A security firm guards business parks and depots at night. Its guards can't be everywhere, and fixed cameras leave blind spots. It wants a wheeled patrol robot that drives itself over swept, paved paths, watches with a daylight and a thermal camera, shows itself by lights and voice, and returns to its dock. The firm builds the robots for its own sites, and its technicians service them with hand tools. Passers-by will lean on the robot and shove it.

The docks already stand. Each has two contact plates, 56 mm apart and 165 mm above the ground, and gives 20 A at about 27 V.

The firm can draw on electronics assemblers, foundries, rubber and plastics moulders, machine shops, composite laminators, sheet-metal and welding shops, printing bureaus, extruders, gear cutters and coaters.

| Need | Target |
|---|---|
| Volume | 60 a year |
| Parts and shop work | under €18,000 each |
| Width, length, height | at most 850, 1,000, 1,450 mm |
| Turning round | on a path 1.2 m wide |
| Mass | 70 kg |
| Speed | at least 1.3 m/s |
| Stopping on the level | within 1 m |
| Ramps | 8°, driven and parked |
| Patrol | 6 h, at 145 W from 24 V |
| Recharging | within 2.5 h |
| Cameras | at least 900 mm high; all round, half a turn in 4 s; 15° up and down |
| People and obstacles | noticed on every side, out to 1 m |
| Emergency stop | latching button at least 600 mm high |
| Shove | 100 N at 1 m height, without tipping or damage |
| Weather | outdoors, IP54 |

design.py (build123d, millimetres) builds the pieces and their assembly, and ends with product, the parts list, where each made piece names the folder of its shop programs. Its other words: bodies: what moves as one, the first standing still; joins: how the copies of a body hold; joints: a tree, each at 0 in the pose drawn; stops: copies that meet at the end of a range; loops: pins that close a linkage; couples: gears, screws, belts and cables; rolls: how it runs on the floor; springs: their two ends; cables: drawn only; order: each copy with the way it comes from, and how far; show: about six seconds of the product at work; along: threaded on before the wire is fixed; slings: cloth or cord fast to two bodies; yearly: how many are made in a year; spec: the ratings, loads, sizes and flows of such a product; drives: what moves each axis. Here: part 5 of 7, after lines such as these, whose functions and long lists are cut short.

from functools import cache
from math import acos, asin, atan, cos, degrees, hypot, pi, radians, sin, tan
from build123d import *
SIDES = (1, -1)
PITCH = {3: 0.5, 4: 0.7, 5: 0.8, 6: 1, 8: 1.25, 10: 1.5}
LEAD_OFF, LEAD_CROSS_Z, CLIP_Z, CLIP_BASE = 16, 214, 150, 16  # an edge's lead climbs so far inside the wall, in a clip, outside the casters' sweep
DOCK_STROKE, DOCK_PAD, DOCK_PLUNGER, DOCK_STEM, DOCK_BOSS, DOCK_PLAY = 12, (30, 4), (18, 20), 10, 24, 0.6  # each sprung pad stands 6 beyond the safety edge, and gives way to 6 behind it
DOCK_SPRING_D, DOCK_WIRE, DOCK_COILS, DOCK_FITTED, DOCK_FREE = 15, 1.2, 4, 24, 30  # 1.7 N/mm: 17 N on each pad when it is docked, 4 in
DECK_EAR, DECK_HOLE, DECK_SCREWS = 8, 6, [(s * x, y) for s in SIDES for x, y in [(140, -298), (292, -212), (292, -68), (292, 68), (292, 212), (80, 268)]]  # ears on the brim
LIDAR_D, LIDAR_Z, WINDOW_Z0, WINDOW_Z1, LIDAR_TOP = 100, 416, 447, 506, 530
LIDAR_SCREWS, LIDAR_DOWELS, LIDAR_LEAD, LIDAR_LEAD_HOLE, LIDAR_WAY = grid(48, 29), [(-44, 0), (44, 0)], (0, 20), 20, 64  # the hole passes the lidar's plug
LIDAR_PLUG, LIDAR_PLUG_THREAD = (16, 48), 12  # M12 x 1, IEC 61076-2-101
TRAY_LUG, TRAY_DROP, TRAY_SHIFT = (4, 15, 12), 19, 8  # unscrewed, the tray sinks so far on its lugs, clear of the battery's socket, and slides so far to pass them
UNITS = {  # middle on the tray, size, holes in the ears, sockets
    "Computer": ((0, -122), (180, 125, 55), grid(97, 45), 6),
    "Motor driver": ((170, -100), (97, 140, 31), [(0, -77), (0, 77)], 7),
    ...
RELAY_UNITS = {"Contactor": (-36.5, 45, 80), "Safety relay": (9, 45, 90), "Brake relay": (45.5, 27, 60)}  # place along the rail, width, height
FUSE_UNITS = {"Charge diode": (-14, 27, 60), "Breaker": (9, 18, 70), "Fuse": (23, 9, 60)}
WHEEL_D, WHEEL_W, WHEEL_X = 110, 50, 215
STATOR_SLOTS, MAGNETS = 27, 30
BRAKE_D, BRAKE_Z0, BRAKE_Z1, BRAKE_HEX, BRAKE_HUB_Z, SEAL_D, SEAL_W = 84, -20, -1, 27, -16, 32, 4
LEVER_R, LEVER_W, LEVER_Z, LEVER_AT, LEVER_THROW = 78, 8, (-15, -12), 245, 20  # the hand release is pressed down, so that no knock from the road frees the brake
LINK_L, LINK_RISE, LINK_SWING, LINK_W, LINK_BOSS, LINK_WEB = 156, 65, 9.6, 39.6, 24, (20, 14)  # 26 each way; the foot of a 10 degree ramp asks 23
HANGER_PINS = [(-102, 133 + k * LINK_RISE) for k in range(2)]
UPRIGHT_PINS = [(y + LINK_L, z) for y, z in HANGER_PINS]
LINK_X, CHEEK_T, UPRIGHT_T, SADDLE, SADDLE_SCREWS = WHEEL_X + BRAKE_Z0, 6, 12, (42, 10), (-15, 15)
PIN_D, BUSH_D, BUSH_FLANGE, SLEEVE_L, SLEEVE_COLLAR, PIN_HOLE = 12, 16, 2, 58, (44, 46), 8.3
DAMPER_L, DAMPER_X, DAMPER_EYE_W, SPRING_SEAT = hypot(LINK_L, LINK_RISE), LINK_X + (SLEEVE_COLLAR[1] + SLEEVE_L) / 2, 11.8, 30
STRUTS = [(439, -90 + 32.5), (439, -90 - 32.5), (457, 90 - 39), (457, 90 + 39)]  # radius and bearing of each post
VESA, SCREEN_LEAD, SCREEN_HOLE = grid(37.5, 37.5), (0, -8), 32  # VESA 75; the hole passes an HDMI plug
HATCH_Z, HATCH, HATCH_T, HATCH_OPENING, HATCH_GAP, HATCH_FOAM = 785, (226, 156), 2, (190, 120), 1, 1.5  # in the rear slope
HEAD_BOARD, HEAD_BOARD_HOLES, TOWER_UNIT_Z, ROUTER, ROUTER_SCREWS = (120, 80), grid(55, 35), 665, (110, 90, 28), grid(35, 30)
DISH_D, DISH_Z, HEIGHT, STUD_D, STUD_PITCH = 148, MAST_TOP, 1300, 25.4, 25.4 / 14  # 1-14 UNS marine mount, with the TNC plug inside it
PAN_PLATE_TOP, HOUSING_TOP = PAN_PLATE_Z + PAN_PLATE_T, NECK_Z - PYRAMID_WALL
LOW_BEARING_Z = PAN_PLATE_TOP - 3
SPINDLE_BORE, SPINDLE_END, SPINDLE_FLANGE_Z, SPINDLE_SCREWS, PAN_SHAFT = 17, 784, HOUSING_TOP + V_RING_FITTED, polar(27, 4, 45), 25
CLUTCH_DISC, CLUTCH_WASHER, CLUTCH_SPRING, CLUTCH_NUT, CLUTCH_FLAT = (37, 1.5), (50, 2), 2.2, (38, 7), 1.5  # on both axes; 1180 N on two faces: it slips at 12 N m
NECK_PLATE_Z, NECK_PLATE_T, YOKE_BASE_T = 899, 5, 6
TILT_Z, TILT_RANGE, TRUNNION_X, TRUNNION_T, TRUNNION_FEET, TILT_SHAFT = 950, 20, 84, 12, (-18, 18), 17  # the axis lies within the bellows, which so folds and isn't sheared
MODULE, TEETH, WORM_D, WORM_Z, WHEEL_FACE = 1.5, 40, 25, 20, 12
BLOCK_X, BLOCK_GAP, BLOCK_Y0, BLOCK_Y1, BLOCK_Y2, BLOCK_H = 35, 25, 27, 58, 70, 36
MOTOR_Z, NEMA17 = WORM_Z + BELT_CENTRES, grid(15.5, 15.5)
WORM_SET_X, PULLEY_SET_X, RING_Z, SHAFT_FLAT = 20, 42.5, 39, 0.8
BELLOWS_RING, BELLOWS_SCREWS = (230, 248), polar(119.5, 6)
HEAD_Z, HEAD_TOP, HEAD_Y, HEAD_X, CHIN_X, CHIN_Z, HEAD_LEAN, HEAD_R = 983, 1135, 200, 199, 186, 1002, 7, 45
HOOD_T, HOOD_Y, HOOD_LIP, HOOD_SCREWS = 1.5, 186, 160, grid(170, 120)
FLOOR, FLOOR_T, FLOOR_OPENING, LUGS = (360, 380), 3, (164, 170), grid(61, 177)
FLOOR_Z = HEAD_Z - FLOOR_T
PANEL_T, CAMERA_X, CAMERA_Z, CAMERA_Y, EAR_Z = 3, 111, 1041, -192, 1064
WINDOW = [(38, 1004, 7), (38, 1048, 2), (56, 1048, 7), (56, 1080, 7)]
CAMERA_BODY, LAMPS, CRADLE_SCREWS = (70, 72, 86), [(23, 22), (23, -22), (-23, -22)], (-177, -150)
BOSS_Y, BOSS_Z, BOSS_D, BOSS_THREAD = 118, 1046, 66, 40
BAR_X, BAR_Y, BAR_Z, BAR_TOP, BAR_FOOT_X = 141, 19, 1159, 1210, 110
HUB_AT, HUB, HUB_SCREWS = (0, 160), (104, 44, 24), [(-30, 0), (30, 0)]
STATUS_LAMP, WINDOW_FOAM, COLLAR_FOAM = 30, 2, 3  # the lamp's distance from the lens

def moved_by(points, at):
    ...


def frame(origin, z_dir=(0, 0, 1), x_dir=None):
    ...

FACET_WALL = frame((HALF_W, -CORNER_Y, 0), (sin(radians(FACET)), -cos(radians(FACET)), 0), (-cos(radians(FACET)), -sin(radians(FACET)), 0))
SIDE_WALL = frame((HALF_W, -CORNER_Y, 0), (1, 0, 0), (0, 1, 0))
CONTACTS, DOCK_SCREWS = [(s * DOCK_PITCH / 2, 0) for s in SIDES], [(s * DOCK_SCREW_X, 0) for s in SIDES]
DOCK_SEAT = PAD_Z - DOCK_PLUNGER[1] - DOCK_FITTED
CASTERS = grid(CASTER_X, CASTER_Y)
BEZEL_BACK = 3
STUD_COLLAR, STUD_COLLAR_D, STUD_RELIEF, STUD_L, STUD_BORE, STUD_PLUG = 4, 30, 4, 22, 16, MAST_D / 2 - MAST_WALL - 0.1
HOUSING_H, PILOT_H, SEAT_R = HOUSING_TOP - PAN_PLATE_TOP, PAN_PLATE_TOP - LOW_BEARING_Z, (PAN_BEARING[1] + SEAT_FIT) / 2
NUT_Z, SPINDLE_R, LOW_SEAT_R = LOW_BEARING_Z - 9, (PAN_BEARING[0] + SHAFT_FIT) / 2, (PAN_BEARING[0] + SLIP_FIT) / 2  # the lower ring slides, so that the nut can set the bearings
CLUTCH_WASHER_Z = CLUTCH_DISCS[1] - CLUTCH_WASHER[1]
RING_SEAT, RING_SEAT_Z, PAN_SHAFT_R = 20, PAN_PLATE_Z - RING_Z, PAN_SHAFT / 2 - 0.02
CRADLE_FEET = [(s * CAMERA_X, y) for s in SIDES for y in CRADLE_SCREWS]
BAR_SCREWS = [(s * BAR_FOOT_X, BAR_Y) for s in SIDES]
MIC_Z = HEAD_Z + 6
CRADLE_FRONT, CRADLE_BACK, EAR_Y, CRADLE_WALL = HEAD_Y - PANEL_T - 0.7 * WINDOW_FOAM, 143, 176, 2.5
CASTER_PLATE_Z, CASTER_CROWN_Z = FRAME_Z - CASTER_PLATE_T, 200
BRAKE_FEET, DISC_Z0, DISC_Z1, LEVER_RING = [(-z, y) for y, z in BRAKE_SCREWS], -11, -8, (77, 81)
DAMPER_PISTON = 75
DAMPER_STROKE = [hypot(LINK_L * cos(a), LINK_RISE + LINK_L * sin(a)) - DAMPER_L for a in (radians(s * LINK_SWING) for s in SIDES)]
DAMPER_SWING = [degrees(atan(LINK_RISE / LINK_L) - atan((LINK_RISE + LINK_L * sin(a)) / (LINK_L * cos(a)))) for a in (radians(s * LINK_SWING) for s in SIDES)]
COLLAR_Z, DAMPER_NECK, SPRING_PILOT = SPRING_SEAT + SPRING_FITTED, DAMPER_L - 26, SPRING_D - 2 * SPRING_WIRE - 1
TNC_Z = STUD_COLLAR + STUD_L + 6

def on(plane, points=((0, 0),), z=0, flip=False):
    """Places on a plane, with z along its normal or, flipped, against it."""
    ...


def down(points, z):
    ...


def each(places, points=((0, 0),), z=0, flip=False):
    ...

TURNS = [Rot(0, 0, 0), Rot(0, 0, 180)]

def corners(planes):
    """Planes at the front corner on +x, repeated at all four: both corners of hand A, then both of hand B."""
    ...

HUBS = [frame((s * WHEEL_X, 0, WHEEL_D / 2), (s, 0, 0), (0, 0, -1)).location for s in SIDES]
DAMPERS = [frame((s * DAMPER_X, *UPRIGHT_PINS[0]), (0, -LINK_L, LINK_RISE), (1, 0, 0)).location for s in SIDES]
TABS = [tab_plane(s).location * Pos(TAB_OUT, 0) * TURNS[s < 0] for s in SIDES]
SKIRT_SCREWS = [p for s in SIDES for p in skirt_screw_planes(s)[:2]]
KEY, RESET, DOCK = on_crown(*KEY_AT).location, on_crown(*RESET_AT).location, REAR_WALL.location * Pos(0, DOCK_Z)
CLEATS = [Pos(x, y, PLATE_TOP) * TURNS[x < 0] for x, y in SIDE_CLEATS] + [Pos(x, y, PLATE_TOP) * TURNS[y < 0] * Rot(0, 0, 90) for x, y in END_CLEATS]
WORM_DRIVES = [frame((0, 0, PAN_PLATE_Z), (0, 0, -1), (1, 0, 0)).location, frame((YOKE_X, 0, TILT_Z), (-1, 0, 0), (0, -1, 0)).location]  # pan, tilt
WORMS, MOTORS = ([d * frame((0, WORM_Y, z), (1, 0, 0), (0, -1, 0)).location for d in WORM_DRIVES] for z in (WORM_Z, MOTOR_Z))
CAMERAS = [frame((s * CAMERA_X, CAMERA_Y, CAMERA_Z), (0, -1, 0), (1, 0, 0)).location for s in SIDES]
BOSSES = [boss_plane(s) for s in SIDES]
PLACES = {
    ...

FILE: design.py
    "Head screw": down(CRADLE_FEET + moved_by(HUB_SCREWS, HUB_AT) + HOOD_SCREWS + LUGS, FLOOR_Z), "Head insert": down(CRADLE_FEET + LUGS, HEAD_Z),
    "Face panel": on(Plane.XZ, z=HEAD_Y - PANEL_T), "Microphone": on(Plane.XZ, [(0, MIC_Z)], HOOD_Y + 4), "Camera cradle": [Pos(s * CAMERA_X, 0) for s in SIDES],
    "Visible camera": CAMERAS[:1], "Visible lens ring": CAMERAS[:1], "Visible lens": CAMERAS[:1], "Camera lamp": on(CAMERAS[0], LAMPS), "Thermal camera": CAMERAS[1:], "Thermal lens": CAMERAS[1:],
    "Visible status lamp": on(CAMERAS[0], [(0, STATUS_LAMP)]), "Thermal status lamp": on(CAMERAS[1], [(0, -STATUS_LAMP)]),
    "Window gasket": on(Plane.XZ, [(s * CAMERA_X, 0) for s in SIDES], CRADLE_FRONT), "Collar gasket": on(Plane.XZ, [(s * CAMERA_X, CAMERA_Z) for s in SIDES], CRADLE_BACK - COLLAR_FOAM),
    "Camera screw": [frame((c * CAMERA_X + s * (WINDOW[-1][0] + CRADLE_WALL), -EAR_Y, EAR_Z), (s, 0, 0)).location for c in SIDES for s in SIDES],
    "Head switch": [Pos(*HUB_AT, HEAD_Z) * TURNS[1]], "Side sensor": each(BOSSES), "Side sensor nut": each(BOSSES, z=-HOOD_T, flip=True),
    "Light bar base": [Pos(0, BAR_Y)], "Blue lens": [Pos(0, BAR_Y)], "Red lens": [Pos(0, BAR_Y) * TURNS[1]], "Light bar screw": down(BAR_SCREWS, HEAD_TOP - HOOD_T),
}


# ======================================================================== the product

GREY, CYAN, BLACK_ALU = "#5c5c5e paint", "#5ff5f5 plastic", "black anodised aluminium"
CASTER, DAMPER = "swivel plate caster 190 x 50, ball bearings, 120 kg", "coil-over oil damper, 169 between eyes, 20 stroke, with end buffers"
LIDAR, STEPPER = "16-channel lidar with spin motor and encoder, 12 V 9 W", "NEMA 17 stepper motor 42 x 48, 0.45 N m, 1.5 A"
HUB_MOTOR = f"frameless outer-rotor BLDC motor 90 x 30, {STATOR_SLOTS} slots, {MAGNETS} magnets N35SH, 24 V 120 W, 4.2 N m continuous, with Hall sensors"
BRAKE, SLIP = "enclosed spring-applied brake 84 x 19, two faces, 5 N m, 24 V 3 W holding, with a latching hand release", "capsule slip ring 22, gigabit Ethernet and 12 ways of 2 A"
WORM_WHEEL = "worm wheel module 1.5, 40 teeth, plain bore 25, without hub"
ANTENNA, BAR = "GNSS marine antenna 148, 1-14 mount with a TNC socket inside", "red and blue LED light bar 280, 12 V 10 W"
CAMERA, THERMAL = "weatherproof 1080p network camera with three lamps, PoE 6 W", "weatherproof thermal network camera with germanium window, PoE 3 W"


def made(folder, material, finish, **more):
    return {"folder": folder, "material": material, "finish": finish, **more}


def bought(name, finish, grams, material=None, threads=None):
    return {"bought": name, "finish": finish, "grams": grams, **({"material": material} if material else {}), **({"threads": threads} if threads else {})}


def female(d, points, z0, z1, pitch=None):
    return [{"male": False, "d": d, "pitch": pitch or PITCH[d], "from": [x, y, z0], "to": [x, y, z1]} for x, y in points]


def male(d, z0, z1, pitch=None):
    return [{**thread, "male": True} for thread in female(d, [(0, 0)], z0, z1, pitch)]


def female_across(d, start, run):
    return [{"male": False, "d": d, "pitch": PITCH[d], "from": list(start), "to": list(Vector(start) + Vector(run))}]


def flanged(length, grams):
    return bought(f"flanged button screw ISO 7380-2 M4 x {length}", "blackened steel", grams, "stainless steel 304", male(4, 0, -length))


EAR_THREADS = [t for s in SIDES for t in female_across(5, (s * (WINDOW[-1][0] - 0.2), EAR_Z - CAMERA_Z, CAMERA_Y + EAR_Y), (-s * 11.8, 0, 0))]
PIECES = {
    "Frame plate": made("frame_plate", "aluminium 5052-H32", "black paint"),
    "Frame rib": made("frame_rib", "aluminium 5052-H32", "black paint"),
    "Nose stay": made("nose_stay", "aluminium 5052-H32", "black paint"),
    "Nose rail": made("nose_rail", "aluminium 5052-H32", "black paint"),
    "Side stay": made("side_stay", "aluminium 5052-H32", "black paint"),
    "Side rail": made("side_rail", "aluminium 5052-H32", "black paint"),
    "Tray lug": made("tray_lug", "aluminium 5052-H32", "black paint"),
    "Battery tray": made("battery_tray", "aluminium 5052-H32", "black paint"),
    "Battery": bought("LiFePO4 battery pack 24 V 40 Ah, sealed, with protection board, thermistor and a coulomb counter on CAN", "#25457a plastic", 9400),
    "Hanger cheek": made("hanger_cheek", "aluminium 5052-H32", "black paint"),
    "Cable bush": bought("split rubber grommet 24 for two cables of 4", "black rubber", 4, "rubber EPDM"),
    "Dock cable bush": bought("split rubber grommet 24 for two cables of 5", "black rubber", 4, "rubber EPDM"),
    "Motor cable bush": bought("split rubber grommet 24 for cables of 8 and 4", "black rubber", 4, "rubber EPDM"),
    "Caster plate": bought(CASTER, "black paint", 450),
    "Caster fork": bought(CASTER, "black paint", 650),
    "Caster wheel": bought(CASTER, "#2c2c2e rubber", 950),
    "Caster nut": bought("self-clinching nut M8", "zinc steel", 4, threads=female(8, [(0, 0)], 5.5, -0.9)),
    "Caster bolt, thread lock": {"bought": "ISO4017 M8x16", "finish": "stainless steel"},
    "Battery tray nut": {"bought": "CLINCH M6"},
    "Battery tray screw, thread lock": {"bought": "ISO7380 M6x12", "finish": "stainless steel"},
    "Tray nut": {"bought": "CLINCH M5"},
    "Wheel axle": made("wheel_axle", "steel C45", "zinc steel"),
    "Wheel stator": bought(HUB_MOTOR, "copper", 820, "electrical steel M270-35A"),
    "Wheel rotor": bought(HUB_MOTOR, "nickel", 240, "mild steel S235"),
    "Wheel rim": made("wheel_rim", "aluminium 6061-T6", BLACK_ALU),
    "Inner wheel cover": made("inner_wheel_cover", "aluminium 6061-T6", BLACK_ALU),
    "Outer wheel cover": made("outer_wheel_cover", "aluminium 6061-T6", BLACK_ALU),
    "Tyre": made("tyre", "rubber NR", "black rubber"),
    "Brake magnet": bought(BRAKE, "zinc steel", 590, threads=female(5, BRAKE_FEET, BRAKE_Z0, BRAKE_Z0 + 8.6)),
    "Brake disc": bought(BRAKE, "blackened steel", 60),
    "Brake lever": bought(BRAKE, "zinc steel", 18),
    "Brake screw, thread lock": {"bought": "ISO4762 M5x20", "finish": "stainless steel"},
    "Lip seal": bought("rotary shaft lip seal 32 x 42 x 4", "black rubber", 3, "rubber NBR"),
    "Wheel encoder ring": bought("magnetic encoder ring 45 x 38, 1024 lines", "dark grey plastic", 12),
    "Wheel encoder reader": bought("encoder read head in a carrier 50, for a ring 45, 5 V", "green plastic", 12),
    "Hub cap": made("hub_cap", "ASA", "#4a4a4c plastic"),
    "Lead sleeve": bought("rubber cable sleeve 11 x 8", "black rubber", 0.6, "rubber EPDM"),
    "Wheel bearing 6804 inner": {"bought": "BEARING 6804"},
    "Wheel bearing 6804 outer": {"bought": "BEARING 6804"},
    "Wheel bearing 6901 inner": {"bought": "BEARING 6901"},
    "Wheel bearing 6901 outer": {"bought": "BEARING 6901"},
    "Axle washer": bought("large washer ISO 7093 M5", "stainless steel", 2),
    "Axle end screw, thread lock": {"bought": "ISO7380 M5x10", "finish": "stainless steel"},
    "Wheel cover screw, thread lock": {"bought": "ISO10642 M3x8", "finish": "stainless steel"},
    "Swing arm": made("swing_arm", "aluminium 6061-T6", BLACK_ALU),
    "Upright": made("upright", "aluminium 6061-T6", BLACK_ALU),
    "Upright cheek": made("upright_cheek", "aluminium 6061-T6", BLACK_ALU),
    "Axle saddle": made("axle_saddle", "aluminium 6061-T6", BLACK_ALU),
    "Axle screw, thread lock": {"bought": "ISO4762 M5x20", "finish": "stainless steel"},
    "Pivot bush": bought("flanged plain bush 12 x 16 x 12", "bronze", 9, "sintered bronze"),
    "Pivot sleeve": made("pivot_sleeve", "stainless steel 303", "stainless steel"),
    "Pivot pin": {"bought": "ISO4762 M8x80", "finish": "stainless steel"},
    "Pivot nut": {"bought": "ISO7040 M8"},
    "Upright pin, thread lock": {"bought": "ISO7380 M8x75", "finish": "stainless steel"},
    "Damper body": bought(DAMPER, "aluminium", 130, threads=male(22, COLLAR_Z - 16, DAMPER_NECK, 1.5)),
    "Damper rod": bought(DAMPER, "chrome", 70),
    "Suspension spring": made("suspension_spring", "spring steel", "blackened steel"),
    "Spring collar": bought("spring collar M22 x 1.5", "red anodised aluminium", 13, threads=female(22, [(0, 0)], -3, 7, 1.5)),
    "Electronics tray": made("electronics_tray", "aluminium 5052-H32", "aluminium"),
    "Tray screw": {"bought": "ISO7380 M5x10", "finish": "stainless steel"},
    "Battery pad": made("battery_pad", "foam", "black foam"),
    "Computer": bought("fanless industrial PC, 8 GB, 12 V 30 W", BLACK_ALU, 1200),
    "Motor driver": bought("two-channel BLDC servo driver 24 V, 2 x 15 A (30 A peak), CAN, with a logic supply, brake outputs, and inputs for safe stop and safely limited speed", BLACK_ALU, 450),
    "Converter": bought("DC-DC converter 24 V to 12 V 10 A", "aluminium", 300),
    "Stabiliser": bought("buck-boost DC-DC converter, 18 to 36 V in, 24 V 4 A out", "aluminium", 170),
    "Fuse block": bought("blade fuse block 12 V, one feed and five fused ways", "black plastic", 60),
    "Edge evaluator": bought("safety edge relay, four inputs for 8.2 k edges, two NC contacts, 24 V 2 W", "yellow plastic", 120),
    "Network switch": bought("Ethernet switch, 5 ports, 12 V 3 W", "#30507c paint", 220),
    "Amplifier": bought("audio amplifier 12 V 20 W", BLACK_ALU, 130),
    "Inertial unit": bought("inertial measurement unit, USB 5 V", "red anodised aluminium", 50),
    "Tray stud": {"bought": "STUD M4x12"},
    "Unit nut": {"bought": "ISO10511 M4"},
    "Mounting rail": bought("top-hat rail EN 60715 35 x 7.5", "zinc steel", 52),
    "Rail and pedestal nut": {"bought": "ISO10511 M4"},
    "Floor stud": {"bought": "STUD M4x12"},
    "Floor stud nut": {"bought": "ISO10511 M4"},
    "Fuse rail": bought("top-hat rail EN 60715 35 x 7.5, cut to 90", "zinc steel", 30),
    "Fuse": bought("fuse terminal with a 10 A fuse, with rail clip", "light grey plastic", 25),
    "Charge diode": bought("ideal diode module 30 A with a 25 A fuse and a sense terminal, with rail clip", "light grey plastic", 90),
    "Breaker": bought("DC circuit breaker (fuse) 32 A with rail clip", "light grey plastic", 110),
    "Contactor": bought("DC contactor 40 A, coil 24 V, with rail clip", "dark grey plastic", 320),
    "Safety relay": bought("configurable two-channel safety relay 24 V, twelve inputs, delayed contacts, CAN, with rail clip", "yellow plastic", 260),
    "Brake relay": bought("relay with four changeover contacts, coil 24 V, with rail clip", "light grey plastic", 80),
    "Board standoff": {"bought": "STANDOFF M3x12"},
    "Base board": made("base_board", "FR4", "green plastic"),
    "Pan-tilt board": made("pan_tilt_board", "FR4", "green plastic"),
    "Board screw": {"bought": "ISO4762 M3x8", "finish": "stainless steel"},
    "Fan": bought("fan 80 x 25, 24 V 2 W", "black plastic", 80),
    "Fan guard": bought("wire finger guard for a fan 80", "chrome", 15),
    "Fan screw": {"bought": "ISO4762 M3x35", "finish": "stainless steel"},
    "Fan filter": bought("self-adhesive louvred vent 80 with a filter mat, IP54", "dark grey plastic", 35),
    "Lidar pedestal": made("lidar_pedestal", "aluminium 5052-H32", "aluminium"),
    "Pedestal nut": {"bought": "CLINCH M5"},
    "Side wall": made("side_wall", "aluminium 5052-H32", GREY),
    "Front wall": made("front_wall", "aluminium 5052-H32", GREY),
    "Rear wall": made("rear_wall", "aluminium 5052-H32", GREY),
    "Front top": made("front_top", "aluminium 5052-H32", GREY),
    "Rear top": made("rear_top", "aluminium 5052-H32", GREY),
    "Shell bracket": made("shell_bracket", "aluminium 5052-H32", GREY),
    "Bracket nut": {"bought": "CLINCH M6"},
    "Shell screw": {"bought": "ISO7380 M6x12", "finish": "stainless steel"},
    "Wall nut": {"bought": "CLINCH M4"},
    "Shell seal": bought("self-adhesive closed-cell EPDM foam strip 16 x 6, cut to length", "black foam", 30, "foam"),
    "Corner light A": made("corner_light_a", "acrylic", CYAN),
    "Corner light B": made("corner_light_b", "acrylic", CYAN),
    "Light housing A": made("light_housing_a", "PA12", "white plastic"),
    "Light housing B": made("light_housing_b", "PA12", "white plastic"),
    "LED strip": bought("self-adhesive COB LED strip 10, cyan, 24 V 1.5 W, cut to 180", "white plastic", 4),
    "Corner fitting A": made("corner_fitting_a", "aluminium A356", "aluminium"),
    "Corner fitting B": made("corner_fitting_b", "aluminium A356", "aluminium"),
    "Fitting screw": {"bought": "ISO7380 M4x8", "finish": "stainless steel"},
    "Corner sensor": bought("time-of-flight range sensor, 5 V, self-adhesive", "black plastic", 8),
    "Lead clip": bought("self-adhesive stand-off clip for a cable of 4", "black plastic", 1, "PA6"),
    "Nose bumper": bought("self-adhesive safety edge 12 with an 8.2 k end resistor, cut to 580", "#333335 rubber", 110, "rubber EPDM"),
    "Side bumper": bought("self-adhesive safety edge 12 with an 8.2 k end resistor, cut to 682", "#333335 rubber", 130, "rubber EPDM"),
    "Speaker grille": made("speaker_grille", "aluminium 6061-T6", "aluminium"),
    "Grille membrane": bought("self-adhesive water-repellent acoustic membrane 108", "black plastic", 2),
    "Speaker": bought("weatherproof loudspeaker 134, 8 ohm 20 W", "black plastic", 420),
    "Speaker screw": {"bought": "ISO7380 M4x12", "finish": "stainless steel"},
    "Stop button": bought("emergency stop button 22 mm, two NC contacts, 24 V", "red plastic", 50, threads=male(22, 0, -16, 1)),
    "Key switch": bought("key switch 22 mm, three positions, three contacts, 24 V 10 A, IP65", "chrome", 55, threads=male(22, 0, -16, 1)),
    "Reset button": bought("flush push button 22 mm, one NO contact, 24 V, IP65", "blue plastic", 35, threads=male(22, 0, -16, 1)),
    "Panel nut": bought("panel nut M22 x 1", "black plastic", 3, threads=female(22, [(0, 0)], 0, 5, 1)),
    "Flap standoff": {"bought": "STANDOFF M4x5"},
    "Flap gasket": made("flap_gasket", "foam", "black foam"),
    "Service flap": made("service_flap", "aluminium 5052-H32", GREY),
    "Flap screw": flanged(8, 1.5),
    "Contact block": made("contact_block", "PA12", "black plastic"),
    "Charge contact": made("charge_contact", "brass C360", "nickel"),
    "Contact spring": made("contact_spring", "stainless steel 304", "stainless steel"),
    "Contact washer": bought("large washer ISO 7093 M6", "stainless steel", 3),
    "Contact nut": {"bought": "ISO7040 M6"},
    "Contact block screw": {"bought": "ISO7380 M4x12", "finish": "stainless steel"},
    "Deck seal": bought("self-adhesive soft EPDM foam tape 6.5 x 4.5, cut to length", "black foam", 7, "foam"),
    "Deck": made("deck", "ABS", GREY),
    "Deck standoff": {"bought": "STANDOFF M4x5"},
    "Deck screw": flanged(8, 1.5),
    "Lidar grommet": bought("rubber grommet 132 x 123.5, for a wall of 3", "black rubber", 12, "rubber EPDM"),
    "Lidar flange": made("lidar_flange", "aluminium 6061-T6", "#808082 anodised aluminium"),
    "Flange screw": {"bought": "ISO4762 M5x30", "finish": "stainless steel"},
    "Lidar dowel": {"bought": "ISO2338 4x32"},
    "Lidar screw": bought("socket cap screw 1/4-20 x 1-3/8", "stainless steel", 10, threads=male(6.35, 0, -34.9, 1.27)),
    "Lidar base": bought(LIDAR, "aluminium", 350, threads=female(6.35, [(0, 0)], 0, 11, 1.27) + female(LIDAR_PLUG_THREAD, [LIDAR_LEAD], 0, 10, 1)),
    "Lidar window": bought(LIDAR, "#1c3a80 plastic", 60),
    "Lidar cap": bought(LIDAR, "aluminium", 140),
    "Lidar rotor": bought(LIDAR, "black plastic", 300),
    "Lidar plug": bought("keyed M12 plug with a long coupling sleeve, 8 poles, for Ethernet and 12 V", "nickel", 25, "brass C360", male(LIDAR_PLUG_THREAD, 0, 8, 1)),
    "Post grommet": bought("rubber grommet 52 x 47, for a wall of 2", "black rubber", 3, "rubber EPDM"),
    "Strut post": made("strut_post", "aluminium 6061-T6", "aluminium"),
    "Post screw": {"bought": "ISO4762 M10x20", "finish": "stainless steel"},
    "Strut shim": made("strut_shim", "aluminium 5052-H32", BLACK_ALU),
    "Strut": made("strut", "aluminium 5052-H32", "black paint"),
    "Strut cap": made("strut_cap", "aluminium 6061-T6", "aluminium"),
    "Cap screw": {"bought": "ISO10642 M10x40", "finish": "stainless steel"},
    "Strut screw": {"bought": "ISO7380 M8x20", "finish": "stainless steel"},
    "Strut cover": made("strut_cover", "ABS", "#1f5795 paint"),
    "Strut cover screw": {"bought": "ISO10642 M4x12", "finish": "stainless steel"},
    "Strut inlay": made("strut_inlay", "acrylic", "#161618 plastic"),
    "Conduit": made("conduit", "mild steel S235", "black paint"),
    "Conduit socket": made("conduit_socket", "PA12", "black plastic"),
    "Conduit gasket": made("conduit_gasket", "foam", "black foam"),
    "Torso plate": made("torso_plate", "aluminium 6061-T6", GREY),
    "Skirt seal": bought("self-adhesive soft EPDM foam tape 6 x 4.5, cut to length", "black foam", 6, "foam"),
    "Torso fuse block": bought("blade fuse block 12 V, one feed and five fused ways", "black plastic", 60),
    "Fuse block screw": {"bought": "ISO7380 M4x12", "finish": "stainless steel"},
    "Fuse block nut": {"bought": "ISO10511 M4"},
    "Tower side": made("tower_side", "aluminium 5052-H32", "aluminium"),
    "Tower screw": {"bought": "ISO7380 M6x12", "finish": "stainless steel"},
    "Tower nut": {"bought": "CLINCH M6"},
    "Router": bought("4G modem, Wi-Fi and GNSS router module, 12 V 6 W", "black paint", 380, threads=female(4, ROUTER_SCREWS, 0, 9)),
    "Router screw": {"bought": "ISO7380 M4x10", "finish": "stainless steel"},
    "Skirt": made("skirt", "ABS", GREY),
    "Waist": made("waist", "ABS", GREY),
    "Pyramid": made("pyramid", "ABS", GREY),
    "Torso cover screw": flanged(12, 1.8),
    "Skirt cleat": made("skirt_cleat", "ABS", "black plastic"),
    "Cleat insert": {"bought": "INSERT M4x8"},
    "Cleat screw": flanged(20, 2.4),
    "Hatch nut": bought("knurled blind rivet nut M4, flat head", "aluminium", 1, threads=female(4, [(0, 0)], HATCH_GAP, -10)),
    "Hatch gasket": made("hatch_gasket", "foam", "black foam"),
    "Hatch": made("hatch", "aluminium 5052-H32", GREY),
    "Hatch screw": {"bought": "ISO7380 M4x12", "finish": "stainless steel"},
    "Screen bezel": made("screen_bezel", "PA12", GREY),
    "Screen": bought("11 inch LCD monitor, 12 V 6 W, VESA 75", "#262628 plastic", 520, threads=female(4, VESA, BEZEL_BACK, BEZEL_BACK + 8)),
    "Screen screw": {"bought": "ISO7380 M4x12", "finish": "stainless steel"},
    "Tab bracket": made("tab_bracket", "structural steel S355", GREY),
    "Skirt screw": {"bought": "ISO7380 M4x12", "finish": "stainless steel"},
    "Tab backing": made("tab_backing", "aluminium 5052-H32", "aluminium"),
    "Lead grommet": bought("rubber grommet 6 x 2, for a wall of 6", "black rubber", 0.3, "rubber EPDM"),
    "Skirt nut": {"bought": "CLINCH M4"},
    "Side tab": made("side_tab", "PA12", GREY),
    "Tab pane": made("tab_pane", "acrylic", "#48484a plastic"),
    "Tab antenna": bought("self-adhesive 4G and Wi-Fi patch antenna", "black plastic", 8),
    "Tab insert": {"bought": "INSERT M4x8"},
    "Tab screw": {"bought": "ISO7380 M4x12", "finish": "stainless steel"},
    "Mast grommet": bought("rubber grommet 28 x 21.6, for a wall of 3", "black rubber", 2, "rubber EPDM"),
    "Mast": made("mast", "stainless steel 304", "stainless steel"),
    "Mast stud": made("mast_stud", "stainless steel 304", "stainless steel"),
    "Antenna base": bought(ANTENNA, "aluminium", 300, threads=female(STUD_D, [(0, 0)], STUD_COLLAR, TNC_Z, STUD_PITCH)),
    "Antenna dome": bought(ANTENNA, "#e8404a plastic", 60),
    "Mast clamp": made("mast_clamp", "aluminium 6061-T6", "aluminium"),
    "Mast clamp screw": {"bought": "ISO10642 M5x16", "finish": "stainless steel"},
    "Mast bolt": {"bought": "ISO4762 M5x35", "finish": "stainless steel"},
    "Key plug": bought("blind rubber grommet 12, for a wall of 3", "black rubber", 1, "rubber EPDM"),
    "Pan plate": made("pan_plate", "aluminium 6061-T6", "aluminium"),
    "Pan plate screw": {"bought": "ISO4762 M6x16", "finish": "stainless steel"},
    "Pan housing": made("pan_housing", "aluminium 6061-T6", "aluminium"),
    "Housing screw": {"bought": "ISO7380 M5x16", "finish": "stainless steel"},
    "Pan bearing inner": bought("ball bearing 6008-2RS, 40 x 68 x 15", "steel", 70),
    "Pan bearing outer": bought("ball bearing 6008-2RS, 40 x 68 x 15", "steel", 120),
    "Pan spindle": made("pan_spindle", "aluminium 6061-T6", "aluminium"),
    "V-ring": bought("V-ring seal V-65A", "black rubber", 5, "rubber NBR"),
    "Spindle locknut": bought("self-locking shaft nut KM8, M40 x 1.5", "blackened steel", 85, threads=female(40, [(0, 0)], 0, 9, 1.5)),
    "Pan worm wheel": bought(WORM_WHEEL, "bronze", 240, "phosphor bronze"),
    "Clutch disc": bought("friction washer 25 x 37 x 1.5", "dark grey plastic", 2, "phenolic laminate"),
    "Clutch washer": made("clutch_washer", "stainless steel 304", "stainless steel"),
    "Clutch spring": {**bought("disc spring DIN 2093 C 50", "blackened steel", 14, "spring steel"), "flexible": True},
    "Clutch nut": bought("self-locking shaft nut KM5, M25 x 1.5", "blackened steel", 28, threads=female(PAN_SHAFT, [(0, 0)], 0, CLUTCH_NUT[1], 1.5)),
    "Slip ring bracket": made("slip_ring_bracket", "aluminium 5052-H32", "aluminium"),
    "Slip ring stator": bought(SLIP, "black plastic", 40),
    "Slip ring rotor": bought(SLIP, "black plastic", 15),
    "Slip ring bush": bought("rubber bush 13 x 17 x 9", "black rubber", 1, "rubber EPDM"),
    "Slip ring nut": {"bought": "CLINCH M4"},
    "Slip ring screw": {"bought": "ISO7380 M4x8", "finish": "stainless steel"},
    "Pan encoder ring": bought("absolute magnetic encoder ring 40, bore 20", "dark grey plastic", 25),
    "Clutch hub": made("clutch_hub", "aluminium 6061-T6", "aluminium"),
    "Hub pin": bought("slotted spring pin ISO 8752 5 x 36", "blackened steel", 3.5, "spring steel"),
    "Tilt worm wheel": bought(WORM_WHEEL, "bronze", 240, "phosphor bronze"),
    "Tilt encoder ring": bought("absolute magnetic encoder ring 40, bore 17", "dark grey plastic", 30),
    "Hub set screw, thread lock": {"bought": "ISO4026 M6x8", "finish": "stainless steel"},
    "Worm block": made("worm_block", "aluminium 6061-T6", "aluminium"),
    "Pan block screw": {"bought": "ISO4762 M5x16", "finish": "stainless steel"},
    "Tilt block screw": {"bought": "ISO4762 M5x20", "finish": "stainless steel"},
    "Worm shaft": made("worm_shaft", "stainless steel 303", "stainless steel"),
    "Worm": bought("hardened worm module 1.5, one start, right hand, bore 8", "steel", 115, "steel C45", female_across(4, (4, 0, WORM_SET_X), (6, 0, 0))),
    "Worm pulley": bought("GT2 pulley, 40 teeth, bore 8", "aluminium", 17, threads=female_across(4, (4, 0, PULLEY_SET_X), (5, 0, 0))),
    "Stepper": bought(STEPPER, "black paint", 270, threads=female(3, NEMA17, BLOCK_X, BLOCK_X - 4.5)),
    "Stepper rotor": bought(STEPPER, "steel", 90),
    "Motor pulley": bought("GT2 pulley, 20 teeth, bore 5", "aluminium", 6, threads=female_across(4, (2.5, 0, PULLEY_SET_X), (5, 0, 0))),
    "Belt": bought("toothed belt GT2, 158 x 6", "black rubber", 2, "rubber CR"),
    "Worm bearing 608 inner": {"bought": "BEARING 608"},
    "Worm bearing 608 outer": {"bought": "BEARING 608"},
    "Worm bearing 698 inner": {"bought": "BEARING 698"},
    "Worm bearing 698 outer": {"bought": "BEARING 698"},
    "Shaft set screw, thread lock": {"bought": "ISO4026 M4x5", "finish": "stainless steel"},
    "Motor plate": made("motor_plate", "aluminium 5052-H32", "aluminium"),
    "Motor plate screw": {"bought": "ISO7380 M4x10", "finish": "stainless steel"},
    "Stepper screw": {"bought": "ISO4762 M3x6", "finish": "stainless steel"},
    "Encoder reader": bought("absolute magnetic encoder read head, 5 V, PWM output", "green plastic", 10),
    "Reader screw": {"bought": "ISO4762 M3x8", "finish": "stainless steel"},
    "Neck plate": made("neck_plate", "aluminium 6061-T6", BLACK_ALU),
    "Neck plate screw": {"bought": "ISO10642 M5x12", "finish": "stainless steel"},
    "Neck band": {**bought("cable tie 4.6 x 900, UV-proof", "black plastic", 6, "PA6"), "flexible": True},
    "Yoke base": made("yoke_base", "aluminium 6061-T6", "aluminium"),
    "Yoke screw": {"bought": "ISO4762 M5x12", "finish": "stainless steel"},
    "Cheek screw": {"bought": "ISO10642 M5x16", "finish": "stainless steel"},
    "Tilt buffer": bought("rubber buffer 25 x 35 with M6 stud", "black rubber", 30, threads=male(6, 0, -NECK_PLATE_T)),
    "Yoke cheek": made("yoke_cheek", "aluminium 6061-T6", "aluminium"),
    "Tilt sleeve": made("tilt_sleeve", "stainless steel 303", "stainless steel"),
    "Trunnion block": made("trunnion_block", "aluminium 6061-T6", "aluminium"),
    "Tilt bearing inner": {"bought": "BEARING 6002"},
    "Tilt bearing outer": {"bought": "BEARING 6002"},
    "Tilt shaft": made("tilt_shaft", "stainless steel 303", "stainless steel"),
    "Trunnion screw, thread lock": {"bought": "ISO4762 M5x12", "finish": "stainless steel"},
    "Bellows": made("bellows", "rubber EPDM", "black rubber"),
    "Bellows ring": made("bellows_ring", "aluminium 5052-H32", "aluminium"),
    "Bellows screw": {"bought": "ISO7380 M4x10", "finish": "stainless steel"},
    "Head floor": made("head_floor", "aluminium 5052-H32", "black paint"),
    "Head nut": {"bought": "CLINCH M4"},
    "Head hood": made("head_hood", "aluminium 5052-H32", GREY),
    "Face frame": made("face_frame", "PA12", GREY),
    "Rear cap": made("rear_cap", "PA12", GREY),
    "Head screw": {"bought": "ISO7380 M4x10", "finish": "stainless steel"},
    "Head insert": {"bought": "INSERT M4x8"},
    "Face panel": made("face_panel", "acrylic", "#202022 plastic"),
    "Microphone": bought("weatherproof microphone capsule 6", "black plastic", 1),
    "Camera cradle": made("camera_cradle", "PA12", "black plastic"),
    "Visible camera": bought(CAMERA, "#202022 paint", 430, threads=EAR_THREADS),
    "Visible lens ring": bought(CAMERA, "aluminium", 3),
    "Visible lens": bought(CAMERA, "#18181c plastic", 10),
    "Camera lamp": bought(CAMERA, "white plastic", 1),
    "Thermal camera": bought(THERMAL, "#202022 paint", 380, threads=EAR_THREADS),
    "Thermal lens": bought(THERMAL, "#2a2a30 plastic", 12),
    "Visible status lamp": bought(CAMERA, CYAN, 0.01),
    "Thermal status lamp": bought(THERMAL, CYAN, 0.01),
    "Window gasket": made("window_gasket", "foam", "black foam"),
    "Collar gasket": made("collar_gasket", "foam", "black foam"),
    "Camera screw": {"bought": "ISO7380 M5x10", "finish": "stainless steel"},
    "Head switch": bought("PoE switch and I/O module with switched 12 V outputs, 8 sockets, 12 V 3 W", "#30507c paint", 140, threads=female(4, HUB_SCREWS, 0, 9)),
    "Side sensor": bought("ultrasonic range sensor M40, 12 V", "black plastic", 55, threads=male(BOSS_THREAD, 0, -22, 1.5)),
    "Side sensor nut": bought("lock nut M40 x 1.5", "black plastic", 5, threads=female(BOSS_THREAD, [(0, 0)], 0, 6, 1.5)),
    "Light bar base": bought(BAR, "#58585a paint", 380, threads=female(6, [(s * BAR_FOOT_X, 0) for s in SIDES], HEAD_TOP, HEAD_TOP + 14)),
    "Blue lens": bought(BAR, "#2444a0 plastic", 160),
    "Red lens": bought(BAR, "#e01c28 plastic", 160),
    "Light bar screw": {"bought": "ISO7380 M6x12", "finish": "stainless steel"},
}
PIECES["Mast stud"]["threads"] = male(STUD_D, STUD_COLLAR + STUD_RELIEF, STUD_COLLAR + STUD_L, STUD_PITCH)
PIECES["Pan spindle"]["threads"] = male(40, NUT_Z - 2 - HOUSING_TOP, LOW_BEARING_Z - HOUSING_TOP, 1.5) + male(PAN_SHAFT, RING_SEAT_Z - HOUSING_TOP, CLUTCH_WASHER_Z - 1 - HOUSING_TOP, 1.5)


def copies(*names):
    """Every copy of these pieces; a name with its number stands for that copy."""
    return [c for name in names for c in ([f"{name}-{k + 1}" for k in range(len(PLACES[name]))] if name in PLACES else [name])]


def share(k, *names, of=2):
    """The copies that belong to the k-th of two (or more) like assemblies."""
    return [c for name in names for size in [len(PLACES[name]) // of] for c in copies(name)[k * size:(k + 1) * size]]


def one(k, name):
    return f"{name}-{k + 1}"


def place_of(copy):
    name, _, number = copy.rpartition("-")
    return PLACES[name][int(number) - 1]


def spot(place, *point):
    return [round(v, 3) for v in (place * Pos(*point)).position]


def way(place, direction=(0, 0, 1)):
    return [round(v, 5) + 0 for v in (place * Pos(*direction)).position - place.position]


SIDE_NAMES, AXES, CASTER_NAMES = ("left", "right"), ("pan", "tilt"), ("rear left", "front left", "rear right", "front right")
WORM_DRIVE_FIXED = ("Worm block", "Stepper", "Belt", "Worm bearing 608 outer", "Worm bearing 698 outer", "Motor plate", "Motor plate screw", "Stepper screw", "Encoder reader", "Reader screw")
CLUTCH_PARTS = ("Clutch disc", "Clutch washer", "Clutch spring", "Clutch nut")
BODIES = {"chassis": copies("Frame plate")}
for k, side in enumerate(SIDE_NAMES):
    for n, link in enumerate(("arm", "upper arm")):
        BODIES[f"{side} {link}"] = share(2 * k + n, "Swing arm", "Pivot bush", of=4)
    BODIES[f"{side} upright"] = share(k, "Upright", "Upright cheek", "Upright pin, thread lock", "Axle saddle", "Axle screw, thread lock", "Wheel axle", "Lead sleeve", "Wheel stator", "Brake magnet", "Lip seal",
                                      "Brake screw, thread lock", "Wheel encoder reader", "Wheel bearing 6804 inner", "Wheel bearing 6901 inner", "Axle washer", "Axle end screw, thread lock") + share(k, "Pivot sleeve")[2:]
    BODIES[f"{side} wheel"] = share(k, "Wheel rim", "Wheel rotor", "Inner wheel cover", "Outer wheel cover", "Tyre", "Hub cap", "Brake disc", "Wheel encoder ring",
                                    "Wheel bearing 6804 outer", "Wheel bearing 6901 outer", "Wheel cover screw, thread lock")
    BODIES[f"{side} damper"] = share(k, "Damper body", "Spring collar", "Suspension spring")
    BODIES[f"{side} damper rod"] = share(k, "Damper rod")
    BODIES[f"{side} brake lever"] = share(k, "Brake lever")
    BODIES[f"{side} contact"] = share(1 - k, "Charge contact", "Contact washer", "Contact nut")
for k, corner in enumerate(CASTER_NAMES):
    BODIES[f"{corner} fork"], BODIES[f"{corner} caster wheel"] = [one(k, "Caster fork")], [one(k, "Caster wheel")]
BODIES["lidar rotor"] = copies("Lidar rotor")
BODIES["neck"] = copies("Pan spindle", "Pan bearing inner", "V-ring", "Spindle locknut", "Pan worm wheel", "Pan encoder ring",
                        "Slip ring rotor", "Slip ring bush", "Neck plate", "Neck plate screw", "Neck band",
                        "Yoke base", "Yoke screw", "Cheek screw", "Tilt buffer", "Yoke cheek", "Tilt bearing outer", "Tilt block screw", "Bellows") + share(1, *WORM_DRIVE_FIXED) + share(0, *CLUTCH_PARTS)
BODIES["head"] = copies("Head floor", "Tilt shaft", "Clutch hub", "Hub pin", "Tilt bearing inner", "Tilt sleeve", "Trunnion block", "Trunnion screw, thread lock", "Tilt worm wheel", "Tilt encoder ring", "Bellows ring", "Bellows screw", "Head nut",
                        "Head hood", "Face frame", "Rear cap", "Head screw", "Head insert", "Face panel", "Microphone", "Camera cradle", "Visible camera", "Visible lens ring", "Visible lens", "Camera lamp",
                        "Thermal camera", "Thermal lens", "Camera screw", "Head switch", "Side sensor", "Side sensor nut", "Light bar base", "Blue lens", "Red lens", "Light bar screw",
                        "Hub set screw, thread lock", "Visible status lamp", "Thermal status lamp", "Window gasket", "Collar gasket") + share(1, *CLUTCH_PARTS)
for k, axis in enumerate(AXES):
    set_screws = share(k, "Shaft set screw, thread lock")
    BODIES[f"{axis} worm"] = share(k, "Worm shaft", "Worm", "Worm pulley", "Worm bearing 608 inner", "Worm bearing 698 inner") + set_screws[:2]
    BODIES[f"{axis} motor"] = share(k, "Stepper rotor", "Motor pulley") + set_screws[2:]


def hinge(name, parent, child, at, axis, **more):
    return {"name": name, "type": "hinge", "on": parent, "moves": child, "at": list(at), "axis": list(axis), **more}


X, Z = (1, 0, 0), (0, 0, 1)
JOINTS, STOPS_MET, LOOPS, SPRINGS, COUPLES, DRIVES = [], [], [], [], [], []
for k, (s, side) in enumerate(zip(SIDES, SIDE_NAMES)):
    link_x = s * (LINK_X + SLEEVE_COLLAR[0] / 2)
    JOINTS += [hinge(f"{side} suspension", "chassis", f"{side} arm", (link_x, *HANGER_PINS[0]), X, range=[-LINK_SWING, LINK_SWING]),
               hinge(f"{side} upper arm", "chassis", f"{side} upper arm", (link_x, *HANGER_PINS[1]), X, range=[-LINK_SWING, LINK_SWING]),
               hinge(f"{side} upright", f"{side} arm", f"{side} upright", (link_x, *UPRIGHT_PINS[0]), X, range=[-LINK_SWING, LINK_SWING]),
               hinge(f"{side} wheel", f"{side} upright", f"{side} wheel", spot(HUBS[k], 0, 0, WHEEL_W / 2), X),
               hinge(f"{side} damper swing", "chassis", f"{side} damper", spot(DAMPERS[k], 0, 0, DAMPER_L), X, range=[round(v, 2) for v in DAMPER_SWING]),
               {"name": f"{side} damper stroke", "type": "slide", "on": f"{side} damper", "moves": f"{side} damper rod", "at": spot(DAMPERS[k], 0, 0, DAMPER_PISTON), "axis": way(DAMPERS[k]),
                "range": [-round(v, 2) for v in DAMPER_STROKE]}]
    LOOPS += [{"between": [f"{side} upper arm", f"{side} upright"], "at": [link_x, *UPRIGHT_PINS[1]], "axis": X}, {"between": [f"{side} damper rod", f"{side} upright"], "at": spot(DAMPERS[k], 0, 0, 0), "axis": X}]
    STOPS_MET += [{"joint": f"{side} suspension", "at": end * LINK_SWING, "between": share(k, "Damper rod", "Damper body")} for end in SIDES]
    SPRINGS.append({"copy": one(k, "Suspension spring"), "from": [f"{side} damper rod", spot(DAMPERS[k], 0, 0, SPRING_SEAT)], "to": [f"{side} damper", spot(DAMPERS[k], 0, 0, COLLAR_Z)]})
    JOINTS += [hinge(f"{side} brake release", f"{side} upright", f"{side} brake lever", spot(HUBS[k], 0, 0, sum(LEVER_Z) / 2), way(HUBS[k]), range=[0, LEVER_THROW], holds_by=share(k, "Brake lever", "Brake magnet")),
               {"name": f"{side} contact", "type": "slide", "on": "chassis", "moves": f"{side} contact", "at": spot(DOCK, *CONTACTS[1 - k], 0), "axis": way(DOCK, (0, 0, -1)), "range": [0, DOCK_STROKE]}]
    STOPS_MET += [{"joint": f"{side} brake release", "at": end, "between": share(k, "Brake lever", "Brake magnet")} for end in (0, LEVER_THROW)]
    STOPS_MET += [{"joint": f"{side} contact", "at": end, "between": [one(1 - k, name), "Contact block-1"]} for end, name in ((0, "Contact washer"), (DOCK_STROKE, "Charge contact"))]
    SPRINGS.append({"copy": one(1 - k, "Contact spring"), "from": ["chassis", spot(DOCK, *CONTACTS[1 - k], DOCK_SEAT)], "to": [f"{side} contact", spot(DOCK, *CONTACTS[1 - k], DOCK_SEAT + DOCK_FITTED)]})
    # A ramp of 10 degrees asks 4.1 N m of each wheel to climb, and 3.7 of each brake to hold; the inertial unit keeps the speed there to 0.4 m/s, so that it stops within 0.3 m on wet paving.
    # The driver brakes with 4.4 N m at most, and the brakes with 5: on any slope that pitches the body with 71 N m, and the casters' share of the weight holds it down with 90.
    DRIVES.append({"joint": f"{side} wheel", "by": share(k, "Wheel stator", "Wheel rotor"), "rated": 4.2, "peak": 10, "speed": 1600, "brake": True})
for k, corner in enumerate(CASTER_NAMES):
    JOINTS += [hinge(f"{corner} swivel", "chassis", f"{corner} fork", (*CASTERS[k], CASTER_CROWN_Z + 8), Z),
               hinge(f"{corner} caster wheel", f"{corner} fork", f"{corner} caster wheel", spot(PLACES["Caster wheel"][k], 0, 0, 0), X)]
JOINTS += [hinge("lidar", "chassis", "lidar rotor", (0, 0, (WINDOW_Z0 + WINDOW_Z1) / 2), Z),
           hinge("pan", "chassis", "neck", (0, 0, HOUSING_TOP - HOUSING_H / 2), Z, range=[-180, 180]),
           hinge("tilt", "neck", "head", (0, 0, TILT_Z), X, range=[-TILT_RANGE, TILT_RANGE])]
DRIVES.append({"joint": "lidar", "by": copies("Lidar base", "Lidar rotor"), "rated": 0.02, "peak": 0.05, "speed": 3600})
for k, (axis, parent, rated, peak, speed) in enumerate([("pan", "chassis", 3, 8, 60), ("tilt", "neck", 5, 10, 30)]):
    JOINTS += [hinge(f"{axis} worm", parent, f"{axis} worm", spot(WORMS[k], 0, 0, 0), way(WORMS[k])), hinge(f"{axis} motor", parent, f"{axis} motor", spot(MOTORS[k], 0, 0, BLOCK_X - 20), way(MOTORS[k]))]
    COUPLES += [{"follows": f"{axis} worm", "drive": axis, "ratio": -TEETH, "between": [one(k, "Worm"), f"{axis.title()} worm wheel-1"]},
                {"follows": f"{axis} motor", "drive": f"{axis} worm", "between": share(k, "Motor pulley", "Worm pulley"), "belt": one(k, "Belt")}]
    DRIVES.append({"joint": axis, "by": share(k, "Stepper", "Stepper rotor"), "rated": rated, "peak": peak, "speed": speed})


def joined(how, firsts, seconds):
    """Joins each of the first copies to its share of the second."""
    firsts, seconds = (copies(v) if isinstance(v, str) else v for v in (firsts, seconds))
    return [[a, seconds[k * len(seconds) // len(firsts)], how] for k, a in enumerate(firsts)]


SIDE_WALLS, END_WALLS, TOPS = copies("Side wall"), copies("Front wall", "Rear wall"), copies("Front top", "Rear top")
CORNER_WALLS, HOUSINGS, FRAME_RIB_COPIES = SIDE_WALLS + SIDE_WALLS[::-1], copies("Light housing A", "Light housing B"), copies("Frame rib")
JOINS = [
    # MIG fillet welds on the frame, TIG welds on the shell and the mast
    *joined("weld", copies("Frame rib", "Hanger cheek"), "Frame plate"), *joined("weld", "Hanger cheek", ["Frame rib-2"]), *joined("weld", "Tray lug", FRAME_RIB_COPIES[:2] * 2),
    *joined("weld", copies("Nose stay", "Side stay"), "Frame plate"), *joined("weld", "Nose stay", "Nose rail"), *joined("weld", "Side stay", "Side rail"),
    *joined("weld", "Nose stay", FRAME_RIB_COPIES[2:4]), *joined("weld", "Nose stay", FRAME_RIB_COPIES[4:]), *joined("weld", "Side stay", FRAME_RIB_COPIES[1::-1] + FRAME_RIB_COPIES[:2]),
    *joined("weld", SIDE_WALLS * 2, TOPS), *joined("weld", END_WALLS, TOPS), [*TOPS, "weld"], *joined("weld", "Mast stud", "Mast"),
    *joined("weld", END_WALLS * 2, SIDE_WALLS), *joined("weld", "Shell bracket", SIDE_WALLS),
    # clinch parts, bushes, dowels and bearing rings; the inserts are set hot, the V-ring is stretched on, and the rivet nuts are drawn before they are upset
    *joined("press", copies("Caster nut", "Battery tray nut", "Tray nut", "Cable bush", "Dock cable bush", "Motor cable bush"), "Frame plate"), *joined("press", "Skirt nut", "Tab backing"), *joined("crimp", "Hatch nut", "Pyramid"),
    *joined("press", "Tray stud", "Electronics tray"), *joined("press", "Deck standoff", [TOPS[y > 0] for _, y in DECK_SCREWS]), *joined("press", "Slip ring nut", "Slip ring bracket"),
    *joined("press", "Floor stud", "Frame plate"), *joined("press", "Flap standoff", "Rear top"), *joined("press", "Hub pin", "Clutch hub"), *joined("press", "Hub pin", "Tilt shaft"), *joined("press", "Cleat insert", "Skirt cleat"),
    *joined("press", "Slip ring bush", "Pan spindle"), *joined("press", "Slip ring rotor", "Slip ring bush"), *joined("overmould", "Tyre", "Wheel rim"),

    *joined("press", "Pedestal nut", "Lidar pedestal"), *joined("press", "Tower nut", "Tower side"), *joined("press", "Bracket nut", "Shell bracket"),
    *joined("press", "Wall nut", [wall for wall in CORNER_WALLS + END_WALLS[1:] for _ in SIDES]), *joined("press", "Board standoff", ["Electronics tray-1", "Tower side-2"]),
    *joined("press", "Head nut", copies("Head floor") * len(BELLOWS_SCREWS) + copies("Head hood") * len(HOOD_SCREWS)), *joined("press", "Tab insert", "Side tab"),
    *joined("press", "Head insert", [*["Camera cradle-1"] * 2, *["Camera cradle-2"] * 2, *copies("Rear cap", "Face frame") * 2]),
    *joined("press", "Pivot bush", "Swing arm"), *joined("press", "Lidar dowel", "Lidar flange"), *joined("press", "Lip seal", "Brake magnet"), *joined("press", "V-ring", "Pan spindle"),
    *joined("press", ["Pan bearing inner-1"], "Pan spindle"),
    *[j for bearing, seat in [("Wheel bearing 6804", "Inner wheel cover"), ("Wheel bearing 6901", "Outer wheel cover"), ("Pan bearing", "Pan housing"), ("Tilt bearing", "Yoke cheek"),
                              ("Worm bearing 608", "Worm block"), ("Worm bearing 698", "Worm block")] for j in joined("press", f"{bearing} outer", seat)],
    # retaining compound in the wheels, on the encoder rings and in the bearings that slide on; the cables are potted in the axles
    *joined("glue", ["Pan bearing inner-2"], "Pan spindle"), *joined("glue", "Tilt bearing inner", "Tilt shaft"), *joined("glue", "Worm bearing 608 inner", "Worm shaft"),
    *joined("glue", "Worm bearing 698 inner", "Worm shaft"), *joined("glue", "Wheel bearing 6804 inner", "Wheel axle"), *joined("glue", "Wheel bearing 6901 inner", "Wheel axle"), *joined("glue", "Lead sleeve", "Wheel axle"),
    *joined("glue", "Wheel rotor", "Outer wheel cover"), *joined("glue", "Wheel encoder ring", "Inner wheel cover"), *joined("glue", "Wheel encoder reader", "Wheel stator"),
    *joined("glue", "Pan encoder ring", "Pan spindle"), *joined("glue", "Tilt encoder ring", "Tilt shaft"),
    # solvent cement on the torso cover; elastic sealant or foam tape on the rest
    *joined("glue", copies("Skirt", "Pyramid"), "Waist"), *joined("glue", HOUSINGS, CORNER_WALLS), *joined("glue", "Corner sensor", CORNER_WALLS),
    *joined("glue", "Skirt cleat", "Skirt"), *joined("glue", "Flap gasket", "Rear top"), *joined("glue", "Lead clip", SIDE_WALLS),
    *joined("glue", copies("Corner light A", "Corner light B"), HOUSINGS), *joined("glue", "LED strip", HOUSINGS), *joined("glue", copies("Shell seal") * 2, SIDE_WALLS), *joined("glue", "Fan filter", "Frame plate"),
    *joined("glue", copies("Skirt seal", "Conduit gasket"), "Torso plate"), *joined("glue", "Window gasket", "Camera cradle"), *joined("glue", "Collar gasket", "Camera cradle"),
    *joined("glue", "Nose bumper", END_WALLS), *joined("glue", "Side bumper", SIDE_WALLS), *joined("glue", copies("Deck seal") * 2, TOPS), *joined("glue", "Conduit socket", "Rear top"),
    *joined("glue", "Conduit", "Conduit socket"), *joined("glue", "Hub cap", "Wheel rim"), *joined("glue", "Battery pad", "Frame plate"), *joined("glue", "Strut inlay", "Strut cover"),
    *joined("glue", "Tab pane", "Side tab"), *joined("glue", "Tab antenna", "Side tab"), *joined("glue", copies("Face panel", "Microphone"), "Face frame"),
    *joined("glue", copies("Red lens", "Blue lens"), "Light bar base"), *joined("glue", "Tab backing", "Skirt"), *joined("glue", "Hatch gasket", "Pyramid"), *joined("glue", "Grille membrane", "Speaker grille"),
    # the rail units snap on with their own clips; sealant in the seams of head, screen and wheel covers, and thread lock on the other screws into metal, aren't listed
    *joined("clamp", copies(*RELAY_UNITS), "Mounting rail"), *joined("clamp", copies(*FUSE_UNITS), "Fuse rail"), *joined("tie", "Neck band", "Bellows"),
]

UP, DOWN = (0, 0, 1), (0, 0, -1)


def put(names, side=None, travel=60):
    """One step; without a side, for the piece that a group starts with."""
    step = {"put": copies(names) if isinstance(names, str) else list(names)}
    return [{**step, "from": list(side), "travel": travel} if side else step]


def fit(names, travel=30, direction=UP):
    """Screws, nuts and the like: each comes along its own axis, those that lie alike in one step."""
    steps = {}
    for copy in copies(names) if isinstance(names, str) else names:
        steps.setdefault(tuple(way(place_of(copy), direction)), []).append(copy)
    return [step for side, alike in steps.items() for step in put(alike, side, travel)]


def group(name, steps, side, travel):
    return [{"group": name, "steps": steps}, *put([f"@{name}"], side, travel)]


def bearing(k, name, side, travel=30):
    return put([one(k, f"{name} inner"), one(k, f"{name} outer")], side, travel)


def drive_wheel(k):
    out, inward, mine, side = way(HUBS[k]), way(HUBS[k], DOWN), lambda *names: share(k, *names), SIDE_NAMES[k]
    screws, sleeves = mine("Wheel cover screw, thread lock"), mine("Pivot sleeve")
    link = lambda n: group(f"{side} link {n + 1}", [*put([one(2 * k + n, "Swing arm")]), *fit(share(2 * k + n, "Pivot bush", of=4), 20), *put(sleeves[n::2], out, 60)], out, 90)
    return group(f"{side} drive", [
        *put(mine("Wheel axle")), *group(f"{side} stator", [*put(mine("Wheel stator")), *put(mine("Wheel encoder reader"), inward, 30)], out, 60),
        *bearing(k, "Wheel bearing 6901", out), *fit(mine("Axle washer")), *fit(mine("Axle end screw, thread lock")), *put(mine("Lead sleeve"), inward, 20),
        *group(f"{side} inner cover", [*put(mine("Inner wheel cover")), *bearing(k, "Wheel bearing 6804", out), *put(mine("Wheel encoder ring"), out, 20)], inward, 60),
        *group(f"{side} bell", [*put(mine("Outer wheel cover")), *put(mine("Wheel rotor"), inward)], out, 70), *fit(screws[:4], 20),
        *group(f"{side} rim", [*put(mine("Wheel rim")), *put(mine("Tyre"), out, 60)], out, 70), *fit(screws[4:], 20), *fit(mine("Hub cap")),
        *group(f"{side} brake", [*put(mine("Brake magnet", "Brake disc", "Brake lever")), *put(mine("Lip seal"), out, 20)], inward, 50),
        *put(mine("Upright"), UP, 70), *fit(mine("Brake screw, thread lock")), *fit(mine("Axle saddle")), *fit(mine("Axle screw, thread lock")),
        *link(0), *link(1),
        *group(f"{side} damper", [*put(mine("Damper body", "Damper rod")), *put(mine("Suspension spring"), way(DAMPERS[k]), 160), *put(mine("Spring collar"), way(DAMPERS[k]), 60)], out, 50),
        *put(mine("Upright cheek"), out, 30), *fit(mine("Upright pin, thread lock"), 90)], DOWN, 220) + [*fit(mine("Pivot pin"), 85), *fit(mine("Pivot nut"), 14)]


def worm_drive(k, side, travel):
    along, back, mine = way(WORMS[k]), way(WORMS[k], DOWN), lambda *names: share(k, *names)
    set_screws, shift = mine("Shaft set screw, thread lock"), [5 * v for v in back]
    return group(f"{AXES[k]} drive", [
        *put(mine("Worm block")), *bearing(k, "Worm bearing 608", along), *bearing(k, "Worm bearing 698", back),
        {"put": mine("Worm"), "path": [shift, [45 * v for v in way(WORMS[k], X)]]}, *put(mine("Worm shaft"), along, 100), *fit(set_screws[:1]),
        *put(mine("Motor plate"), along, 40), *fit(mine("Motor plate screw")), *put(mine("Encoder reader"), way(WORM_DRIVES[k]), 70), *fit(mine("Reader screw"), 70),
        *put(mine("Stepper", "Stepper rotor"), back, 100), *fit(mine("Stepper screw")), *put(mine("Worm pulley", "Motor pulley"), along, 40), *fit(set_screws[1:]),
        {"put": mine("Belt"), "in_place": "wound"}], side, travel)  # the endless belt is slipped on with the motor slid in, and the worm is greased


def side_tab(k):
    mine = lambda *names: share(k, *names)
    return [*group(f"{SIDE_NAMES[k]} backing", [*put(mine("Tab backing")), *fit(mine("Skirt nut"), 15)], way(SKIRT_SCREWS[2 * k].location, DOWN), 40),
            *fit(mine("Lead grommet")), *fit(mine("Tab bracket"), 40, X), *fit(mine("Skirt screw")),
            *group(f"{SIDE_NAMES[k]} tab", [*put(mine("Side tab")), *fit(mine("Tab insert")), *fit(mine("Tab antenna"), 50), *fit(mine("Tab pane"))], way(TABS[k]), 60), *fit(mine("Tab screw"))]


def cleat(k):
    return group(f"cleat {k + 1}", [*put([one(k, "Skirt cleat")]), *fit([one(k, "Cleat insert")])], way(CLEATS[k], (-1, 0, 0)), 30)


def corner_light(k, name):
    out = [(a + b) / 2 for a, b in zip(*(way(place) for place in corners([SIDE_WALL, FACET_WALL])[2 * k:2 * k + 2]))]
    return [*group(f"light {k + 1}", [*put([HOUSINGS[k]]), *put([one(k, "LED strip")], out, 30)], [-v for v in out], 60), *put([name], out, 30)]


def strut(k):
    mine = lambda name: share(k, name, of=len(STRUTS))
    return group(f"strut {k + 1}", [*put(mine("Strut")), *fit(mine("Strut cover")), *fit(mine("Strut cover screw")), *fit(mine("Strut inlay"))], DOWN, 60)


def camera(k, parts):
    return group(f"camera {k + 1}", [*put(share(k, "Camera cradle")), *fit(copies("Head insert")[2 * k:2 * k + 2]), *put(copies(*parts), FRONT, 110), *fit(share(k, "Camera screw")),
                                     *put(share(k, "Collar gasket"), REAR, 50), *put(share(k, "Window gasket"), FRONT, 20)], UP, 130)


HEAD_SCREWS, HEAD_NUTS, LUG_INSERTS = copies("Head screw"), copies("Head nut"), copies("Head insert")[4:]
FRONT, REAR, LEFT, RIGHT = (0, -1, 0), (0, 1, 0), (1, 0, 0), (-1, 0, 0)
ORDER = [
    # frame and running gear
    *put("Frame plate"), *put("Frame rib", DOWN), *put("Hanger cheek", DOWN), *put("Tray lug", DOWN), *put(copies("Nose stay", "Side stay"), DOWN), *put(copies("Nose rail", "Side rail"), DOWN),
    *fit(copies("Caster nut", "Battery tray nut", "Tray nut"), 15), *fit("Floor stud", 30, DOWN), *fit(copies("Cable bush", "Dock cable bush", "Motor cable bush")),
    *drive_wheel(0), *drive_wheel(1),
    *[step for k in range(4) for step in put(share(k, "Caster plate", "Caster fork", "Caster wheel", of=4), DOWN, 250)],
    *[{"put": [bolt for k in range(4) for bolt in share(2 * k + half, "Caster bolt, thread lock", of=8)], "path": [(0, 0, -18), (s * 30, 0, 0), (0, 0, -250)]} for half, s in enumerate(SIDES)],
    # supply and electronics
    *put("Fan", UP), *put("Fan guard", UP), *fit("Fan screw", 45), *put("Fan filter", DOWN), *put("Battery pad", DOWN),
    *group("electronics", [*put("Electronics tray"), *fit(share(0, "Board standoff"), 30, DOWN), *fit("Tray stud", 30, DOWN), *put(copies(*UNITS), UP), *fit("Unit nut"),
                           *group("rail", [*put("Mounting rail"), *[step for name in list(RELAY_UNITS)[::-1] for step in put(name, FRONT, 150)]], UP, 60), *fit(copies("Rail and pedestal nut")[:2]),
                           *put("Base board", UP), *fit(share(0, "Board screw")),
                           *group("pedestal", [*put("Lidar pedestal"), *fit("Pedestal nut", 15)], UP, 120), *fit(copies("Rail and pedestal nut")[2:])], UP, 60), *fit("Tray screw"),
    *group("fuses", [*put("Fuse rail"), *[step for name in FUSE_UNITS for step in put(name, RIGHT, 100)]], UP, 60), *put("Fuse block", UP), *fit("Floor stud nut"),
    {"group": "battery", "steps": [*put("Battery tray"), *put("Battery", UP, 180)]}, {"put": ["@battery"], "path": [(0, 0, 0.5 - TRAY_DROP), (TRAY_SHIFT, 0, 0), (0, 0, -240)]}, *fit("Battery tray screw, thread lock"),
    # shell
    *group("shell", [*put("Front wall"), *fit("Side wall", 60, X), *put("Rear wall", REAR), *put("Shell bracket", UP, 130), *put("Front top", UP), *put("Rear top", UP), *fit("Bracket nut", 15), *fit("Wall nut", 15), *fit(copies("Deck standoff", "Flap standoff"), 15, DOWN),
                     *[step for k, name in enumerate(copies("Corner light A", "Corner light B")) for step in corner_light(k, name)],
                     *fit("Speaker grille"), *fit("Grille membrane", 40, DOWN), *fit("Speaker", 40, DOWN), *fit("Speaker screw"), *fit(["Stop button-2", "Key switch-1", "Reset button-1"], 60), *fit(copies("Panel nut")[1:4], 55),
                     *put("Conduit socket", UP, 40), *fit("Post grommet"), *fit("Flap gasket"), *put("Deck seal", UP), *put("Shell seal", DOWN, 170)], UP, 320), *fit("Shell screw"),
    *[{"put": [clip], "path": [way(place_of(clip), (0, 0, 3)), (0, 0, -CLIP_Z)]} for clip in copies("Lead clip")],
    *put("Nose bumper-1", FRONT), *put("Nose bumper-2", REAR), *fit("Side bumper", 40, X), *fit("Corner sensor"),
